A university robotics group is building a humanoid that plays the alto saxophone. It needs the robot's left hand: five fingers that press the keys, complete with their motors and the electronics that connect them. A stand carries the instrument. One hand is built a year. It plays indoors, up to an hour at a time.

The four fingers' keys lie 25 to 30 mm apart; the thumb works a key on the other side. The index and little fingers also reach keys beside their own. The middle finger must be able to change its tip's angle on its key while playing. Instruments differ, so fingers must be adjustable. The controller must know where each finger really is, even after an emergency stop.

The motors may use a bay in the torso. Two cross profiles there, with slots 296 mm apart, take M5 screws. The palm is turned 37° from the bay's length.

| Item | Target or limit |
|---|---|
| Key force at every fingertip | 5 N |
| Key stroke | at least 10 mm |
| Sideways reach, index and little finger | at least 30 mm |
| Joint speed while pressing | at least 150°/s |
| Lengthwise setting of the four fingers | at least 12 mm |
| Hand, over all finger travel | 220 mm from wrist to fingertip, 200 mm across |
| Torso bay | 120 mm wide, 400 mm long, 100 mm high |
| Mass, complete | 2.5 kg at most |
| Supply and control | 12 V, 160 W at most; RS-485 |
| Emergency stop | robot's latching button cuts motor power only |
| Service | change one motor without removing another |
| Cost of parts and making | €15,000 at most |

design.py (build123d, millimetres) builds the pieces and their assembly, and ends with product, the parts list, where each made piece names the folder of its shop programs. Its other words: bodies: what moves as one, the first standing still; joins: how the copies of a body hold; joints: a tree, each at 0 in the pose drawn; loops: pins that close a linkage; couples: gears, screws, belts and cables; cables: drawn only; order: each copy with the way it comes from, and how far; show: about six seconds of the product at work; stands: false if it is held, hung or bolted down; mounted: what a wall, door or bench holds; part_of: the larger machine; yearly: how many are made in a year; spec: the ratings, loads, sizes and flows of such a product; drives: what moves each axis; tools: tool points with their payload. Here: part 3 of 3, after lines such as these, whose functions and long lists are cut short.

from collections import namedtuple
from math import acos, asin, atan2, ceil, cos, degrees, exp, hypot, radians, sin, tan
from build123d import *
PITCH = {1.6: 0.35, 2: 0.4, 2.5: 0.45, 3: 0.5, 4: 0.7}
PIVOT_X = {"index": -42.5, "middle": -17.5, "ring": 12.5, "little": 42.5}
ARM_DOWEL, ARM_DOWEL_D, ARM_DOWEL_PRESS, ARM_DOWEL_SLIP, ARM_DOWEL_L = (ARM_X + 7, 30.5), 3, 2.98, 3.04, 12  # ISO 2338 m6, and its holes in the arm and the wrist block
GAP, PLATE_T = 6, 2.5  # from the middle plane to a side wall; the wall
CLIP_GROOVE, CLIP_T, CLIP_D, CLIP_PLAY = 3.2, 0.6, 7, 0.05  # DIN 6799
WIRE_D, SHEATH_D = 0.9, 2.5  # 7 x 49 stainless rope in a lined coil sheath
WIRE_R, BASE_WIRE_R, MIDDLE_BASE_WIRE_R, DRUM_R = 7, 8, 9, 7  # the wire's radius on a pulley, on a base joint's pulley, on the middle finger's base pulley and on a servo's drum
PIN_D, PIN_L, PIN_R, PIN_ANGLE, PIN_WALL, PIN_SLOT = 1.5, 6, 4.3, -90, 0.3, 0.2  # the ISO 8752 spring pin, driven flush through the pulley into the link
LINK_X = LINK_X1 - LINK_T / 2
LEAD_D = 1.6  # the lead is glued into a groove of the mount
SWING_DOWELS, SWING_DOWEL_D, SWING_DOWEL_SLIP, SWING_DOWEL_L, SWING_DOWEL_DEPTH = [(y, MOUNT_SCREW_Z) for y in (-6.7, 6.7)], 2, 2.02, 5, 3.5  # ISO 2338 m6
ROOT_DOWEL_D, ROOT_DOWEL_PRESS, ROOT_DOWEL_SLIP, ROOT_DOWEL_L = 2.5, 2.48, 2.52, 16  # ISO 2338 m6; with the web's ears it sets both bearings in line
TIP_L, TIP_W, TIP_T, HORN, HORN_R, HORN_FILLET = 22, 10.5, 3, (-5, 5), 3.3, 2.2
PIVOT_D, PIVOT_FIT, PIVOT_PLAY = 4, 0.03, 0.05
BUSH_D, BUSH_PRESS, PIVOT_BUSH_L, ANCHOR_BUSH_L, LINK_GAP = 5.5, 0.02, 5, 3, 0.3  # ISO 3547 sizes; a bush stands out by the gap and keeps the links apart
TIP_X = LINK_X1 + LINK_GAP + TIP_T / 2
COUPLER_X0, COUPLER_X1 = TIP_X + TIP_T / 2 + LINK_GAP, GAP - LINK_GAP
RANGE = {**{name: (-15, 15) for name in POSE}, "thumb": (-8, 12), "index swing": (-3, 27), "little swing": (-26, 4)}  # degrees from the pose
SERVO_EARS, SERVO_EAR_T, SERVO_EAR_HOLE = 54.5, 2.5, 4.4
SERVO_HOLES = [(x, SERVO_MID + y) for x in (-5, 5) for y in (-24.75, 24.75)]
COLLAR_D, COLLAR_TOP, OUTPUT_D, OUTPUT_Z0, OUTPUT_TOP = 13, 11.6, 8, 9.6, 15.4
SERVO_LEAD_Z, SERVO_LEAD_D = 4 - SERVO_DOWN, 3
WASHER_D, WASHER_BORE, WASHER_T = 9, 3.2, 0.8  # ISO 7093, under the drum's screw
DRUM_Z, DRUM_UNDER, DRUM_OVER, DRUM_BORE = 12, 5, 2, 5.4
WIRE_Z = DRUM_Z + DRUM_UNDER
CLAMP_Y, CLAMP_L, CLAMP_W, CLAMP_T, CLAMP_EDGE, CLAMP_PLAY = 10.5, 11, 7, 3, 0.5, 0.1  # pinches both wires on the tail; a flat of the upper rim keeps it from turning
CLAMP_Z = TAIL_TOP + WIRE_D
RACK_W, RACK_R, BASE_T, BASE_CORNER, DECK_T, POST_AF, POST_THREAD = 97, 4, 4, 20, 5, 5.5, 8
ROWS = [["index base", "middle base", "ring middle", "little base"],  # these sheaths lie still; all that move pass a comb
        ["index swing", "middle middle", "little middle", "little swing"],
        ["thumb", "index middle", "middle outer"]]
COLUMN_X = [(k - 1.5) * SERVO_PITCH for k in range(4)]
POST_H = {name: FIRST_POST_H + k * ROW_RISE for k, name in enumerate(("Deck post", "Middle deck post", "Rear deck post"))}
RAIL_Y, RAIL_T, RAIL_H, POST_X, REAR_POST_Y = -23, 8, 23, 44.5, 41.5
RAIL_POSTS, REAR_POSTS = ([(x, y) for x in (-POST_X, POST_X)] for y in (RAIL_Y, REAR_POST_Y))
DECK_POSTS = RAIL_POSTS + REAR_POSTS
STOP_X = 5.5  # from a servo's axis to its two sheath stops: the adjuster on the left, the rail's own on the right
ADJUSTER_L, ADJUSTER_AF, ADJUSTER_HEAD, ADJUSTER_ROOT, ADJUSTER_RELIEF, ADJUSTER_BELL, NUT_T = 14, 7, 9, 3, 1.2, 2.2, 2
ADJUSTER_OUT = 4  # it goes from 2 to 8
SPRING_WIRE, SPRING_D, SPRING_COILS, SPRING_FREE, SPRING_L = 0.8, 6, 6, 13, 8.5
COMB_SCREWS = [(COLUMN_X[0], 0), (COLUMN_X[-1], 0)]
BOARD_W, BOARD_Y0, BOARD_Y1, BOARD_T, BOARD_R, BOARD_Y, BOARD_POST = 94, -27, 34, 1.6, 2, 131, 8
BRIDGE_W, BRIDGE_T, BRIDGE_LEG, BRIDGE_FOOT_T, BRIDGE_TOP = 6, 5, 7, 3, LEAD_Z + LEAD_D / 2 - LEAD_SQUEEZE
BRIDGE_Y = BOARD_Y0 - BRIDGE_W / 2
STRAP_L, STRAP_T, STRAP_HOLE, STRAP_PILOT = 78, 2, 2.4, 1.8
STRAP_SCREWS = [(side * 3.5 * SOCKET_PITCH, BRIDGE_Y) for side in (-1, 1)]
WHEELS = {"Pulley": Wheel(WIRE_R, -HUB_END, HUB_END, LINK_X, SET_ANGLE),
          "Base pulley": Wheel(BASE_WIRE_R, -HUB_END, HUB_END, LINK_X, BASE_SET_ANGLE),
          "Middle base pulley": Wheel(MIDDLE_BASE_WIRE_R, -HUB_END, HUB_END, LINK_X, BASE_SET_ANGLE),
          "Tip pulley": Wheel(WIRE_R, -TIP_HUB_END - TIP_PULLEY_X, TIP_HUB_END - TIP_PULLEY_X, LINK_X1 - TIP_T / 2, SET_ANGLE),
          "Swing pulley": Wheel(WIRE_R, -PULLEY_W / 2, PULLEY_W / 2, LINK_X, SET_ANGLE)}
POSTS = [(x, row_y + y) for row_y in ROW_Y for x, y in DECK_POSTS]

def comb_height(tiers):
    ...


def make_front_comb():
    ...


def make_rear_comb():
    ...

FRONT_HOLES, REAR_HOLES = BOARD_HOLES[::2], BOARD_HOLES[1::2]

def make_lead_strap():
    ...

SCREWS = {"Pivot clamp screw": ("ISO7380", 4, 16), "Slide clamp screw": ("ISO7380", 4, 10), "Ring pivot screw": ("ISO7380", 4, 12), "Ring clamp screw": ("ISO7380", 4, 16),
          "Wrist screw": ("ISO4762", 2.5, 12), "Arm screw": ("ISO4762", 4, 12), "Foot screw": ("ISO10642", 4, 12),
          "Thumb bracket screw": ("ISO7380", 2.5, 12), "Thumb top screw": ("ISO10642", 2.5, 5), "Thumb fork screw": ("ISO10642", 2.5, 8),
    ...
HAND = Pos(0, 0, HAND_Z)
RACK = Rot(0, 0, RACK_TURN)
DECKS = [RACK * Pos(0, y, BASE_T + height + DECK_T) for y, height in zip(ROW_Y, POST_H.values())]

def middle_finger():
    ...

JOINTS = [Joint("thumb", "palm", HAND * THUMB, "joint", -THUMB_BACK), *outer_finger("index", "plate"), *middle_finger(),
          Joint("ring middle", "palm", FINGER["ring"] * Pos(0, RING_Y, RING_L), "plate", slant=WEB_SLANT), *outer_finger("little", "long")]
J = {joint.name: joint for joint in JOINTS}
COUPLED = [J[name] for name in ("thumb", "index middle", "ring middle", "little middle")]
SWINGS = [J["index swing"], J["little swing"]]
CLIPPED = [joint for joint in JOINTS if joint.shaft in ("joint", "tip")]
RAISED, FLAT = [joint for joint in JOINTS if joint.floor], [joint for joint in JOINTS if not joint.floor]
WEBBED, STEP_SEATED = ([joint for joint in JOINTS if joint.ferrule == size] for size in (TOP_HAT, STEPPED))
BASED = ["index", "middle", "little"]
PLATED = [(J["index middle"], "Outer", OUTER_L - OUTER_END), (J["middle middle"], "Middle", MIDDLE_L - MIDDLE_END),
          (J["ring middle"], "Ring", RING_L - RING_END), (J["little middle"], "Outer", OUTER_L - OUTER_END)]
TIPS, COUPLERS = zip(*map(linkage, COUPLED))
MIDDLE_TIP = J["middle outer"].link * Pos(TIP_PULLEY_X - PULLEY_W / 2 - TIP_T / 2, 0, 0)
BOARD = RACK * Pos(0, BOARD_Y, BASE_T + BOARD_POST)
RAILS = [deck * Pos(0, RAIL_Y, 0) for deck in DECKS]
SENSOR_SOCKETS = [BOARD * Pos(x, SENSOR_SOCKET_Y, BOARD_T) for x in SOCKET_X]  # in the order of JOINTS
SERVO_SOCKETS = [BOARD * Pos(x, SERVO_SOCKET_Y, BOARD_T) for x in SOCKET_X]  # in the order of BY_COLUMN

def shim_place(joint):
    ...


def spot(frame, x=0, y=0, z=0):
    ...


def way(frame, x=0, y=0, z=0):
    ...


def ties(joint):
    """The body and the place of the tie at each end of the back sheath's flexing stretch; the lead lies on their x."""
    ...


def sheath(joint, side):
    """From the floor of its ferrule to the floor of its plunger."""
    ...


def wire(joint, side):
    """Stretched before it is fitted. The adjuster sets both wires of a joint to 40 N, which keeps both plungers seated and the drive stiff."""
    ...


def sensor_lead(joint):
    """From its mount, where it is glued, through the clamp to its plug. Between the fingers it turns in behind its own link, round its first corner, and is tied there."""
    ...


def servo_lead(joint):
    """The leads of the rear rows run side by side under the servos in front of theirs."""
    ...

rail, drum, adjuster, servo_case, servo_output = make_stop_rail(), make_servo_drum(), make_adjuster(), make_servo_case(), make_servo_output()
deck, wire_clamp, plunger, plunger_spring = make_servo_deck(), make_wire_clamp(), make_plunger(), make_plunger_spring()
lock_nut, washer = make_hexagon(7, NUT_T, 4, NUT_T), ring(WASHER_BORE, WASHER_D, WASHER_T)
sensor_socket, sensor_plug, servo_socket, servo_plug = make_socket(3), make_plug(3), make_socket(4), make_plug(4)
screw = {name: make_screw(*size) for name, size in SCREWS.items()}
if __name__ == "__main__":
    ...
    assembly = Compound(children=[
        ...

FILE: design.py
        *[BOARD * Pos(x, y, BOARD_T + BRIDGE_FOOT_T) * screw["Lead clamp screw"] for x, y in FRONT_HOLES],  # Lead clamp screw
        BOARD * Pos(0, BRIDGE_Y, BRIDGE_TOP) * make_lead_strap(),  # Lead strap-1
        *[BOARD * Pos(x, y, BRIDGE_TOP + STRAP_T) * screw["Strap screw"] for x, y in STRAP_SCREWS],  # Strap screw
        *[place * sensor_socket for place in SENSOR_SOCKETS],  # Sensor socket
        *[place * sensor_plug for place in SENSOR_SOCKETS],  # Sensor plug
        *[place * servo_socket for place in SERVO_SOCKETS],  # Servo socket
        *[place * servo_plug for place in SERVO_SOCKETS],  # Servo plug
        *[place * Pos(0, 0, -DECK_T) * deck for place in DECKS],  # Servo deck
        *[place * rail for place in RAILS],  # Stop rail
        *[place * Pos(x, y, RAIL_H) * screw["Rail screw"] for place in DECKS for x, y in RAIL_POSTS],  # Rail screw
        *[place * Pos(x, y, 0) * screw["Deck screw"] for place in DECKS for x, y in REAR_POSTS],  # Deck screw
        RAILS[0] * Pos(0, 0, RAIL_H) * make_front_comb(),  # Front comb-1
        RAILS[1] * Pos(0, 0, RAIL_H) * make_rear_comb(),  # Rear comb-1
        *[RAILS[0] * Pos(x, y, RAIL_H + comb_height(2)) * screw["Front comb screw"] for x, y in COMB_SCREWS],  # Front comb screw
        *[RAILS[1] * Pos(x, y, RAIL_H + comb_height(1)) * screw["Rear comb screw"] for x, y in COMB_SCREWS],  # Rear comb screw
        *[joint.servo * servo_case for joint in JOINTS],  # Servo
        *[joint.drum * Pos(0, 0, -WIRE_Z) * servo_output for joint in JOINTS],  # Servo output
        *[joint.servo * Pos(x, y, SERVO_EAR_T) * screw["Servo screw"] for joint in JOINTS for x, y in SERVO_HOLES],  # Servo screw
        *[joint.drum * drum for joint in JOINTS],  # Servo drum
        *[joint.drum * Pos(0, 0, DRUM_OVER) * washer for joint in JOINTS],  # Drum washer
        *[joint.drum * Pos(0, 0, DRUM_OVER + WASHER_T) * screw["Drum screw"] for joint in JOINTS],  # Drum screw
        *[joint.drum * Pos(0, CLAMP_Y, CLAMP_Z) * wire_clamp for joint in JOINTS],  # Wire clamp
        *[joint.drum * Pos(0, CLAMP_Y, CLAMP_Z + CLAMP_T) * screw["Wire clamp screw"] for joint in JOINTS],  # Wire clamp screw
        *[joint.stop(1) * Pos(0, 0, -ADJUSTER_HEAD) * adjuster for joint in JOINTS],  # Adjuster
        *[joint.stop(1) * Pos(0, 0, -ADJUSTER_HEAD - ADJUSTER_OUT) * lock_nut for joint in JOINTS],  # Lock nut
        *[joint.stop(side) * plunger for joint in JOINTS for side in (-1, 1)],  # Plunger
        *[joint.stop(side) * plunger_spring for joint in JOINTS for side in (-1, 1)],  # Plunger spring
    ])


# ---------------------------------------------------------------- the product

def nth(piece, k, each=1):
    """The copies of a piece that belong to the k-th of its users, from 0."""
    return [f"{piece}-{k * each + n + 1}" for n in range(each)]


def of(joint, piece, each=1, among=JOINTS):
    return nth(piece, among.index(joint), each)


def shaft_of(joint):
    return of(joint, f"{joint.shaft.capitalize()} shaft", among=[other for other in JOINTS if other.shaft == joint.shaft])


def pulley_of(joint):
    return of(joint, joint.pulley_name, among=[other for other in JOINTS if other.pulley_name == joint.pulley_name])


def mount_of(joint):
    return of(joint, "Sensor mount", among=RAISED) if joint in RAISED else of(joint, "Flat sensor mount", among=FLAT)


def mount_screws_of(joint):
    return next(of(joint, piece, 2, among) for piece, among in (("Swing screw", SWINGS), ("Mount screw", CLIPPED), ("Flat mount screw", FLAT)) if joint in among)


def ferrules_of(joint):
    return of(joint, "Web ferrule", 2, WEBBED) if joint in WEBBED else of(joint, "Stepped ferrule", 2, STEP_SEATED)


def plates_of(k):
    kinds = [kind for joint, kind, length in PLATED]
    return [f"{kinds[k]} plate {side}-{kinds[:k + 1].count(kinds[k])}" for side in ("left", "right")]


# The piece that each pulley is pinned to, the walls that hold each joint's two bearings, and the stop of its sheaths
DRIVEN = {"index base": "Cross block-1", "index swing": "Swing root-1", "middle base": "Middle root-1", "middle middle": "Cheek left-1", "middle outer": "Middle tip-1",
          "little base": "Cross block-2", "little swing": "Swing root-2", **{joint.name: f"Middle link-{k + 1}" for k, joint in enumerate(COUPLED)}}
WALLS = {"thumb": ["Thumb fork-1"] * 2, "middle outer": ["Cheek left-1", "Cheek right-1"],
         **{f"{name} base": nth("Base fork", k) * 2 for k, name in enumerate(BASED)},
         **{joint.name: nth("Swing cheek", k) + nth("Cross block", k) for k, joint in enumerate(SWINGS)},
         **{joint.name: plates_of(k) for k, (joint, kind, length) in enumerate(PLATED)}}
STOPS = {"thumb": "Thumb fork-1", "middle outer": "Cheek web-1", **{f"{name} base": f"Stop bar-{k + 1}" for k, name in enumerate(BASED)},
         **{joint.name: DRIVEN[joint.on] for joint in SWINGS}, **{joint.name: f"Sheath web-{k + 1}" for k, (joint, kind, length) in enumerate(PLATED)}}

SPEED = {name: 150 if name.endswith(("base", "swing")) else 200 for name in J}  # degrees a second
# The servo's N m, its share in steady use, and the limit that is set in it. The rope breaks at 600 N, its ball holds 500 N, and its clamp,
# drawn up with 1 N m, 250 N or more. With the idle wire's share a 5 N key draws up to about 115 N at the drum, and the limit 150 N.
STALL, STEADY, TORQUE_LIMIT = 2, 1 / 3, 0.9
RATIO = {joint.name: joint.wheel.r / DRUM_R for joint in JOINTS}
# The share of the pull that a lined sheath passes on falls with the degrees that it bends in all
SHEATH_FRICTION, SHEATH_BEND = 0.1, 150
SHEATH_YIELD = exp(-SHEATH_FRICTION * radians(SHEATH_BEND))
# A seated plunger's spring gives 22 N and loses 5 N a mm. At the limit the longest wire stretches 2 mm, and the idle one keeps 12 N.
SPRING_RATE = 81500 * SPRING_WIRE ** 4 / (8 * (SPRING_D - SPRING_WIRE) ** 3 * SPRING_COILS)
IDLE_PULL = SPRING_RATE * (SPRING_FREE - SPRING_L)


def joint_torque(joint, servo_torque):
    """N m at the joint, less the friction of both sheaths."""
    pull = 1000 * servo_torque / DRUM_R + IDLE_PULL
    return round((pull * SHEATH_YIELD - IDLE_PULL / SHEATH_YIELD) * joint.wheel.r / 1000, 2)


bodies, joints, loops, couples, joins = {"palm": []}, [], [], [], [["Arm dowel-1", "Support arm-1", "press"]]

for joint in JOINTS:
    drum_body = f"{joint.name} drum"
    bodies[joint.name] = [DRIVEN[joint.name], *pulley_of(joint), *shaft_of(joint), *of(joint, "Bearing inner", 2), *of(joint, "Wire ball", 2),
                          *[of(joint, piece)[0] for piece in ("Spring pin", "Set screw", "Sensor rotor")],
                          *[of(joint, piece, among=CLIPPED)[0] for piece in ("Shim", "Shaft clip") if joint in CLIPPED]]
    bodies[drum_body] = [of(joint, piece)[0] for piece in ("Servo output", "Servo drum", "Drum washer", "Drum screw", "Wire clamp", "Wire clamp screw")]
    held = [*WALLS[joint.name], *of(joint, "Bearing outer", 2), *mount_of(joint), *of(joint, "Angle sensor"), *mount_screws_of(joint), *ferrules_of(joint)]
    bodies[joint.on] += [copy for copy in dict.fromkeys(held) if copy not in bodies[joint.on]]
    joints += [{"name": joint.name, "type": "hinge", "on": joint.on, "moves": joint.name, "at": spot(joint.frame), "axis": way(joint.frame, x=1), "range": RANGE[joint.name]},
               {"name": drum_body, "type": "hinge", "on": "palm", "moves": drum_body, "at": spot(joint.servo, z=WIRE_Z), "axis": [0, 0, 1]}]
    couples += [{"follows": drum_body, "drive": joint.name, "ratio": RATIO[joint.name], "cable": True}]
    joins += [[*of(joint, "Spring pin"), DRIVEN[joint.name], "press"], [*of(joint, "Spring pin"), *pulley_of(joint), "press"],
              [*of(joint, "Angle sensor"), *mount_of(joint), "glue"], *[[ferrule, STOPS[joint.name], "glue"] for ferrule in ferrules_of(joint)],
              *[[*of(joint, f"{use} socket"), "Interface board-1", "solder"] for use in ("Sensor", "Servo")],
              *[[*of(joint, f"{use} plug"), *of(joint, f"{use} socket"), "press"] for use in ("Sensor", "Servo")],  # a plug holds by its friction lock and its contacts
              *[[race, wall, "press"] for race, wall in zip(of(joint, "Bearing outer", 2), WALLS[joint.name])]]  # a push fit, shut in by its flange and the hub or shaft
for k, (joint, kind, length) in enumerate(PLATED):
    bodies[joint.on] += nth("Sheath web", k) + nth("Plate screw", k, 6) + nth("Root dowel", k)
    joins += [[*nth("Root dowel", k), DRIVEN.get(joint.on, "Ring root-1"), "press"]]
for k, joint in enumerate(SWINGS):
    bodies[joint.on] += nth("Swing cheek screw", k) + nth("Swing dowel", k, 2)
    joins += [[dowel, DRIVEN[joint.on], "press"] for dowel in nth("Swing dowel", k, 2)]
for joint in WEBBED:
    for tie, (body, place) in zip(of(joint, "Lead tie", 2, WEBBED), ties(joint)):
        bodies[body] += [tie]
bodies["middle middle"] += ["Cheek web-1", *nth("Cheek screw", 0, 2)]
for k, joint in enumerate(COUPLED):
    tip_body, coupler_body = (f"{joint.name.split()[0]} {link}" for link in ("tip", "coupler"))
    bodies[tip_body] = nth("Tip", k) + nth("Pivot sleeve", k, 2) + nth("Pivot screw", k, 2)
    knuckle_bush, horn_bush = nth("Pivot bush", k, 2)
    bodies[joint.name] += [knuckle_bush]
    bodies[coupler_body] = [*nth("Coupler", k), horn_bush, *nth("Anchor sleeve", k), *nth("Anchor screw", k)]
    bodies[joint.on] += nth("Anchor bush", k)
    joins += [[knuckle_bush, DRIVEN[joint.name], "press"], [horn_bush, *nth("Coupler", k), "press"], [*nth("Anchor bush", k), WALLS[joint.name][1], "press"]]
    axis = way(joint.frame, x=1)
    joints += [{"name": tip_body, "type": "hinge", "on": joint.name, "moves": tip_body, "at": spot(TIPS[k], LINK_X - TIP_X), "axis": axis},
               {"name": coupler_body, "type": "hinge", "on": joint.on, "moves": coupler_body, "at": spot(COUPLERS[k], GAP), "axis": axis}]
    loops += [{"between": [coupler_body, tip_body], "at": spot(TIPS[k], COUPLER_X0 - TIP_X, *HORN), "axis": axis}]


def put(copies, frame, x=0, y=0, z=0):
    """A step of assembly: the copies come from that far away, in the frame."""
    return {"put": [copies] if isinstance(copies, str) else copies, "from": way(frame, x, y, z), "travel": hypot(x, y, z)}


def group(name, first, *steps):
    return {"group": name, "steps": [{"put": [first]}, *steps]}


def fit_pulley(joint):
    """The hub goes into its bore, and the pin through pulley and link."""
    return [put(pulley_of(joint), joint.link, x=20), put(of(joint, "Spring pin"), joint.link, x=20)]


def fit_ferrules(joint):
    return [put(ferrule, joint.frame * joint.seat(side), z=-10) for ferrule, side in zip(ferrules_of(joint), (-1, 1))]


def ball_way(joint, side):
    """The moves that take a ball out of its notch and off the built hand, in its pulley's frame."""
    if joint in SWINGS:  # between the side plates, and over the cross block
        return [(0, 0, 6), (70, 0, 35)]
    if joint.name == "middle base":  # under the root's head
        return [(0, 0, 2), (0, side * 5, 0), (0, side * 30, 60)]
    if joint.name.endswith("base"):  # up the cross block's front
        return [(0, 0, 2), (0, -2, 5), (0, -30, 60)]
    return [(0, 0, 3), (0, side * 60, 0)]


def hook_balls(joint):
    """On the built hand each ball is brought over its notch and drawn down into it."""
    return [{"put": [ball], "path": [[round(v, 3) for v in Vector(spot(joint.pulley, *move)) - joint.pulley.position] for move in ball_way(joint, side)]}
            for ball, side in zip(of(joint, "Wire ball", 2), (-1, 1))]


def fit_bearing(joint, n):
    return put([of(joint, "Bearing outer", 2)[n], of(joint, "Bearing inner", 2)[n]], joint.bearings[n], z=6)


def line_wall(joint, n):
    """A wall's bearing, and the bush of a coupler's anchor."""
    return [fit_bearing(joint, n), *([put(of(joint, "Anchor bush", among=COUPLED), joint.frame, x=6)] if n and joint in COUPLED else [])]


def fit_sensor(joint):
    return [put(mount_of(joint), joint.frame, x=-8), put(of(joint, "Angle sensor") + of(joint, "Sensor rotor"), joint.frame, x=-6),
            put(mount_screws_of(joint), joint.frame, x=-12)]


def fit_joint(joint, y=-35, z=20):
    """The driven link with all that it carries, shaft, clip and sensor; a fork and the cheeks get their bearings first. The hub passes in front of the anchor."""
    clipped = joint in CLIPPED
    bearings = [*line_wall(joint, 0), *line_wall(joint, 1)] if clipped else []
    clip = [put(of(joint, "Shim", among=CLIPPED), joint.frame, x=-6), put(of(joint, "Shaft clip", among=CLIPPED), shim_place(joint), y=20)] if clipped else []
    anchor = [put(of(joint, piece, among=COUPLED), joint.frame, x=10) for piece in ("Anchor sleeve", "Anchor screw") if joint in COUPLED]
    return [*bearings, put(f"@{joint.name}", joint.link, y=y, z=z), put(shaft_of(joint), joint.frame, x=30), *clip,
            put(of(joint, "Set screw"), joint.flats, z=20), *anchor, *fit_sensor(joint)]


def build_linkage(joint):
    k = COUPLED.index(joint)
    (knuckle_bush, horn_bush), (knuckle, horn) = nth("Pivot bush", k, 2), zip(nth("Pivot sleeve", k, 2), nth("Pivot screw", k, 2))
    return [group(f"{joint.name} coupler", *nth("Coupler", k), put(horn_bush, joint.link, x=10)),
            group(joint.name, DRIVEN[joint.name], put(knuckle_bush, joint.link, x=-10), *fit_pulley(joint), put(nth("Tip", k), joint.link, x=10),
                  *[put(copy, joint.link, x=-10) for copy in knuckle], put(f"@{joint.name} coupler", joint.link, x=10), *[put(copy, joint.link, x=10) for copy in horn])]


def fit_plates(k):
    joint, screws = PLATED[k][0], nth("Plate screw", k, 6)
    return [put(nth("Root dowel", k), joint.frame, x=20), put(f"@{joint.name} left", joint.frame, x=-10), put(screws[1:3], joint.frame, x=-10),
            put(f"@{joint.name} stop", joint.frame, y=25), put(screws[0], joint.frame, x=-10),
            put(f"@{joint.name} right", joint.frame, x=10), put(screws[3:], joint.frame, x=10), *fit_joint(joint)]


def build_finger(name, *slides):
    k, base = BASED.index(name), J[f"{name} base"]
    return group(f"{name} finger", f"Base fork-{k + 1}", *fit_joint(base, *slides), put(nth("Finger bracket", k), base.frame, y=-10),
                 put(nth("Slide clamp screw", k, 2), base.frame, y=-15))


def build_outer_finger(name, plated):
    base, swing, middle = (J[f"{name} {axis}"] for axis in ("base", "swing", "middle"))
    return [*build_linkage(middle), group(swing.name, DRIVEN[swing.name], *fit_pulley(swing), *fit_plates(plated)),
            group(f"{name} cheek", WALLS[swing.name][0], fit_bearing(swing, 0)),
            group(base.name, DRIVEN[base.name], *fit_pulley(base), *fit_ferrules(swing), fit_bearing(swing, 1), put(of(swing, "Swing dowel", 2, SWINGS), swing.frame, x=-10),
                  put(f"@{name} cheek", swing.frame, x=-12), put(of(swing, "Swing cheek screw", among=SWINGS), swing.frame, x=-12),
                  put(f"@{swing.name}", swing.link, z=30), put(shaft_of(swing), swing.frame, x=-30), put(of(swing, "Set screw"), swing.flats, z=20), *fit_sensor(swing)),
            build_finger(name, 30, 0)]


def build_middle_finger():
    base, middle, outer = middle_finger()
    return [group(outer.name, DRIVEN[outer.name], *fit_pulley(outer)),
            group(middle.name, DRIVEN[middle.name], *fit_pulley(middle), put(f"@{outer.name} stop", outer.frame, y=25), put("Cheek screw-1", outer.frame, x=-10),
                  put("Cheek right-1", outer.frame, x=10), put("Cheek screw-2", outer.frame, x=10), *fit_joint(J[outer.name])),
            group(base.name, DRIVEN[base.name], *fit_pulley(base), *fit_plates(1)), build_finger("middle", 0, 30)]


def every(piece, count):
    return nth(piece, 0, count)


def build_row(k):
    """A deck with its servos and drums, and its rail with adjusters, springs and plungers."""
    def row(piece, each=1):
        return [copy for name in ROWS[k] for copy in of(J[name], piece, each)]
    return [put(nth("Servo deck", k), RACK, z=10), put(nth("Deck screw", k, 2), RACK, z=15),
            *[put(of(J[name], "Servo") + of(J[name], "Servo output"), RACK, z=45) for name in ROWS[k]], put(row("Servo screw", 4), RACK, z=25),
            *[put(row(piece), RACK, z=10) for piece in ("Servo drum", "Drum washer", "Drum screw")],
            group(f"rail {k + 1}", *nth("Stop rail", k), put(row("Lock nut"), RACK, y=-5), put(row("Adjuster"), RACK, y=-20),
                  put(row("Plunger spring", 2), RACK, y=-25), put(row("Plunger", 2), RACK, y=-30)),
            put(f"@rail {k + 1}", RACK, z=30), put(nth("Rail screw", k, 2), RACK, z=40)]


# Each sensor and servo comes with its lead and plug, and each wire with its one ball. The wires go in last, plain end first: round the pulley's groove,
# through ferrule, sheath and plunger, and under the drum's clamp. Both ends are pulled until the plungers seat, and the clamp is drawn up.
order = [{"put": ["Rack base-1"]},
         *[put(every(post, len(DECK_POSTS)), RACK, z=10) for post in POST_H], put(every("Post screw", len(POSTS)), RACK, z=-15),
         put(every("Board post", 4), RACK, z=10), put(every("Board post screw", 4), RACK, z=-10),
         put("Support arm-1", RACK, z=10), put(every("Foot screw", 2), RACK, z=-15), put("Arm dowel-1", RACK, z=15),
         group("board", "Interface board-1", put(every("Sensor socket", len(JOINTS)) + every("Servo socket", len(JOINTS)), RACK, z=10)),
         put("@board", RACK, z=40), put(every("Board screw", 2), RACK, z=40), put("Lead clamp-1", RACK, z=40), put(every("Lead clamp screw", 2), RACK, z=40),
         *[step for k in range(len(ROWS)) for step in build_row(k)],
         put(["Front comb-1", "Rear comb-1"], RACK, z=20), put(every("Front comb screw", 2) + every("Rear comb screw", 2), RACK, z=30),
         put("Wrist block-1", HAND, z=10), put(every("Arm screw", 2), RACK, z=-20),
         *[group(f"{joint.name} stop", STOPS[joint.name], *fit_ferrules(joint)) for joint in WEBBED + [J[f"{name} base"] for name in BASED]],
         *[group(f"{joint.name} {side}", WALLS[joint.name][n], *line_wall(joint, n)) for joint in FLAT for n, side in enumerate(("left", "right"))],
         *build_outer_finger("index", 0), *build_middle_finger(), *build_outer_finger("little", 3), *build_linkage(J["ring middle"]),
         group("ring finger", "Ring root-1", *fit_plates(2), put("Ring bracket-1", HAND, y=-10), put(every("Ring clamp screw", 2), HAND, y=-20)),
         *build_linkage(J["thumb"]),
         group("thumb finger", "Thumb fork-1", *fit_ferrules(J["thumb"]), *fit_joint(J["thumb"]), put("Thumb bracket-1", HAND, x=10), put(["Thumb top screw-1", "Thumb fork screw-1"], HAND, x=12)),
         group("hand", "Palm-1",
               *[step for name in PIVOT_X for step in (
                   put(f"@{name} finger", HAND, y=100), *([put(f"@{name} base stop", HAND, y=60)] if name in BASED else []),
                   put(nth("Pivot clamp screw", BASED.index(name), 2) if name in BASED else every("Ring pivot screw", 2), HAND, y=-20))],
               put("@thumb finger", HAND, x=-40), put(every("Thumb bracket screw", 2), HAND, x=-15)),
         put("@hand", HAND, z=30), put(every("Wrist screw", 3), HAND, z=-15),
         *[step for joint in JOINTS for step in hook_balls(joint)],
         put(every("Wire clamp", len(JOINTS)), RACK, z=30), put(every("Wire clamp screw", len(JOINTS)), RACK, z=30),
         put(every("Sensor plug", len(JOINTS)) + every("Servo plug", len(JOINTS)), RACK, z=25),
         put("Lead strap-1", RACK, z=10), put(every("Strap screw", 2), RACK, z=10), {"put": every("Lead tie", 2 * len(WEBBED)), "in_place": "tied"}]


# Rails: the robot's 12 V supply, 13.2 A with all eleven servos stalled and no limit set, comes to terminal J1 of the board.
#   Servo rail, 12 V: through fuse F1 (15 A) and relay K1 (16 A), then through a fuse of its own (F11 to F21, 1.5 A) to each servo's socket, 1.2 A on 2 A pins.
#   Logic rail, 5 V, 0.1 A: through fuse F2 and regulator U1 to the controller U2, the RS-485 transceiver U3 and the sensors.
# Stop: the robot's latching button, on terminal J2, lies in the circuit of K1's coil and cuts the servo rail.
# Servos: each has its own driver and a four-core lead (12 V, ground, RS-485 A and B); the robot's bus comes to terminal J3.
# Sensors: each has a three-core lead (5 V, ground, wiper) to an analogue input of U2. There are no brakes and no fans.
cables = [*[{"d": SHEATH_D, "finish": "black plastic", "through": sheath(joint, side)} for joint in JOINTS for side in (-1, 1)],
          *[{"d": WIRE_D, "finish": "stainless steel", "through": wire(joint, side)} for joint in JOINTS for side in (-1, 1)],
          *[{"d": LEAD_D, "finish": "grey plastic", "through": sensor_lead(joint)} for joint in JOINTS],
          *[{"d": SERVO_LEAD_D, "finish": "black plastic", "through": servo_lead(joint)} for joint in JOINTS]]

ALUMINIUM = ["Palm", "Wrist block", "Support arm", "Finger bracket", "Ring bracket", "Stop bar", "Base fork", "Ring root", "Thumb bracket", "Thumb fork",
             "Cross block", "Swing cheek", "Swing root", "Middle root", *[f"{kind} plate {side}" for kind in ("Outer", "Middle", "Ring") for side in ("left", "right")],
             "Sheath web", "Cheek left", "Cheek right", "Cheek web", "Middle tip", "Middle link", "Coupler", "Tip", *WHEELS,
             "Rack base", "Servo deck", "Stop rail", "Lead strap"]
STAINLESS = ["Joint shaft", "Plate shaft", "Swing shaft", "Tip shaft", "Long shaft", "Pivot sleeve", "Anchor sleeve", "Wire clamp", "Plunger"]
SERVO = "RS-485 command servo 40 x 20 with settable torque limit, metal gears, 12 V, 1.2 A stalled, 2 N m, 0.18 s for 60 deg"
SENSOR = "hollow-shaft rotary position sensor 11 x 12 x 2.1, potentiometer 10k, 5 V"
BEARING = "flanged ball bearing MF74ZZ, 4 x 7 x 2.5"


def made(name, material, finish):
    return {name: {"folder": name.lower().replace(" ", "_"), "material": material, "finish": finish}}


def bought(name, material, finish, grams, *threads):
    return {"bought": name, "material": material, "finish": finish, "grams": grams,
            "threads": [{"male": False, "d": d, "pitch": PITCH[d], "from": [0, 0, z0], "to": [0, 0, z1]} for d, z0, z1 in threads]}


pieces = {"Arm dowel": {"bought": f"ISO2338 {ARM_DOWEL_D}x{ARM_DOWEL_L}"}, "Root dowel": {"bought": f"ISO2338 {ROOT_DOWEL_D}x{ROOT_DOWEL_L}"},
          "Swing dowel": {"bought": f"ISO2338 {SWING_DOWEL_D}x{SWING_DOWEL_L}"},
          "Spring pin": bought(f"slotted spring pin ISO 8752 {PIN_D} x {PIN_L}, heavy duty, 1.58 kN", "spring steel", "blackened steel", 0.05),
          **{name: bought(f"plain bush {PIVOT_D} x {BUSH_D} x {length}, self-lubricating plastic", "acetal with PTFE", "grey plastic", grams)
             for name, length, grams in (("Pivot bush", PIVOT_BUSH_L, 0.08), ("Anchor bush", ANCHOR_BUSH_L, 0.05))},
          "Shaft clip": {"bought": f"DIN6799 {CLIP_GROOVE}"}, "Lock nut": {"bought": "ISO4035 M4"},
          **{name: {"bought": f"{standard} {'M' * (standard != 'TAPPING')}{d}x{length}", "finish": "stainless steel"} for name, (standard, d, length) in SCREWS.items()},
          **{name: {"bought": f"flanged button head screw M3 x {SCREWS[name][2]}, ISO 7380-2", "material": "stainless steel", "finish": "stainless steel", "grams": grams,
                    "threads": [{"male": True, "d": 3, "pitch": PITCH[3], "from": [0, 0, 0], "to": [0, 0, -SCREWS[name][2]]}]}
             for name, grams in (("Servo screw", 0.6), ("Drum screw", 0.7), ("Wire clamp screw", 0.7))},
          "Drum washer": bought("large or penny washer ISO7093 M3, 9 x 0.8, zinc steel", "steel", "zinc steel", 0.35),
          "Bearing outer": bought(BEARING, "bearing steel", "steel", 0.3), "Bearing inner": bought(BEARING, "bearing steel", "steel", 0.1),
          "Shim": bought("shim ring 4 x 5 x 0.2, stainless", "stainless steel", "steel", 0.01),
          "Wire ball": bought("swaged ball 3 for 0.9 wire rope, holds 500 N", "stainless steel", "stainless steel", 0.1),
          "Stepped ferrule": bought("stepped ferrule for 2.5 Bowden sheath, 4 x 8, nickel-plated brass", "brass", "nickel", 0.6),
          "Web ferrule": bought("top-hat ferrule for 2.5 Bowden sheath, 3.2 x 6.5, nickel-plated brass", "brass", "nickel", 0.2),
          "Lead tie": bought("cable tie 2.5 x 100, nylon, 80 N", "pa66", "black plastic", 0.3) | {"flexible": True},
          "Angle sensor": bought(SENSOR, "pps", "black plastic", 0.3), "Sensor rotor": bought(SENSOR, "pps", "white plastic", 0.05),
          "Servo": bought(SERVO, "pa6, glass-filled", "black plastic", 58.8), "Servo output": bought(SERVO, "steel", "steel", 1.2, (3, OUTPUT_TOP, OUTPUT_TOP - 5)),
          **{name: bought(f"hexagon standoff M3 x {height}, female-female, 5.5 across flats, aluminium", "aluminium", "aluminium", grams, (3, 0, POST_THREAD), (3, height, height - POST_THREAD))
             for (name, height), grams in zip(POST_H.items(), (1.9, 2.6, 3.3))},
          "Board post": bought("hexagon standoff M3 x 8, female-female, 5.5 across flats, brass", "brass", "brass", 1.4, (3, 0, BOARD_POST)),
          "Sensor socket": bought("JST PH socket B3B-PH-K, 3 pins, 2 A", "pa66", "white plastic", 0.15),
          "Sensor plug": bought("JST PH plug PHR-3 with crimp contacts, 2 A", "pa66", "white plastic", 0.15),
          "Servo socket": bought("JST PH socket B4B-PH-K, 4 pins, 2 A", "pa66", "white plastic", 0.2),
          "Servo plug": bought("JST PH plug PHR-4 with crimp contacts, 2 A", "pa66", "white plastic", 0.2),
          **made("Servo drum", "aluminium 7075-T6", "anodised aluminium"), **made("Adjuster", "brass C360", "brass"),
          **made("Sensor mount", "resin", "#d9d6cc plastic"), **made("Flat sensor mount", "resin", "#d9d6cc plastic"),
          **made("Plunger spring", "spring steel", "steel"), **made("Lead clamp", "PA12", "black plastic"),
          **made("Front comb", "PA12", "black plastic"), **made("Rear comb", "PA12", "black plastic"),
          **made("Interface board", "FR4", "green plastic")}
for name in ALUMINIUM:
    pieces |= made(name, "aluminium 6061-T6", "anodised aluminium")
for name in STAINLESS:
    pieces |= made(name, "stainless steel 303", "stainless steel")
for name, male, d, spans in [("Tip", False, 3, [((-TIP_T / 2, *at), (TIP_T / 2, *at)) for at in ((0, 0), HORN)]),
                             ("Coupler", False, 3, [((COUPLER_X0, 0, 0), (COUPLER_X1, 0, 0))]),
                             ("Adjuster", True, 4, [((0, 0, -ADJUSTER_RELIEF), (0, 0, -ADJUSTER_L))]),
                             ("Stop rail", False, 4, [((x - STOP_X, -RAIL_T / 2, WIRE_Z), (x - STOP_X, RAIL_T / 2, WIRE_Z)) for x in COLUMN_X])]:
    pieces[name]["threads"] = [{"male": male, "d": d, "pitch": PITCH[d], "from": start, "to": end} for start, end in spans]

KEY_FORCE = 5  # N at a fingertip
FINGERTIPS = [*[(f"Tip-{k + 1}", place) for k, place in enumerate(TIPS)], ("Middle tip-1", MIDDLE_TIP)]

# Fingerings of an alto saxophone: each finger lifted, or pressing one of its keys
LIFTED = {"thumb": -7, "index base": -4, "index swing": 4, "index middle": -10, "middle base": -4, "middle middle": -7, "middle outer": -10,
          "ring middle": -13, "little base": -4, "little swing": 0, "little middle": -10}
KEYS = {"octave": {"thumb": 9}, "B": {"index base": 1, "index middle": 3}, "C": {"middle base": 1, "middle middle": 2, "middle outer": 6}, "G": {"ring middle": 5},
        "G sharp": {"little base": 1, "little middle": 4}, "over B flat": {"little swing": -12}, "low B flat": {"little base": 5, "little swing": -12, "little middle": -2},
        "over front F": {"index swing": 12}, "front F": {"index base": 4, "index swing": 12, "index middle": -4}}
TUNE = [[], ["B"], ["B", "C"], ["B", "C", "G"], ["B", "C", "G", "G sharp"], ["B", "C", "G", "over B flat"], ["B", "C", "G", "low B flat"],
        ["octave", "B", "C", "G"], ["octave", "C", "over front F"], ["octave", "C", "front F"], ["octave"], []]

product = {
    "name": "Wire-driven left hand of a saxophone playing robot",
    "yearly": 1,
    "part_of": "saxophone playing robot", "stands": False, "mounted": ["Rack base-1"],  # in the torso
    "pieces": pieces, "bodies": bodies, "joins": joins, "joints": joints, "loops": loops, "couples": couples, "cables": cables, "order": order,
    "drives": [{"joint": joint.name, "by": of(joint, "Servo") + of(joint, "Servo output"), "rated": joint_torque(joint, STALL * STEADY),
                "peak": joint_torque(joint, TORQUE_LIMIT), "speed": SPEED[joint.name]} for joint in JOINTS],
    "tools": [{"on": copy, "at": spot(place, z=TIP_L), "payload_kg": KEY_FORCE / 10} for copy, place in FINGERTIPS],
    "show": [{"move": LIFTED | {name: angle for key in note for name, angle in KEYS[key].items()}, "seconds": 0.5} for note in TUNE],
    "spec": {"grams": 1800,
             "volts": 12, "watts": 160,  # at most
             "loads": [{"on": copy, "newtons": KEY_FORCE, "way": way(place, y=1), "at": spot(place, z=TIP_L)} for copy, place in FINGERTIPS]},
}
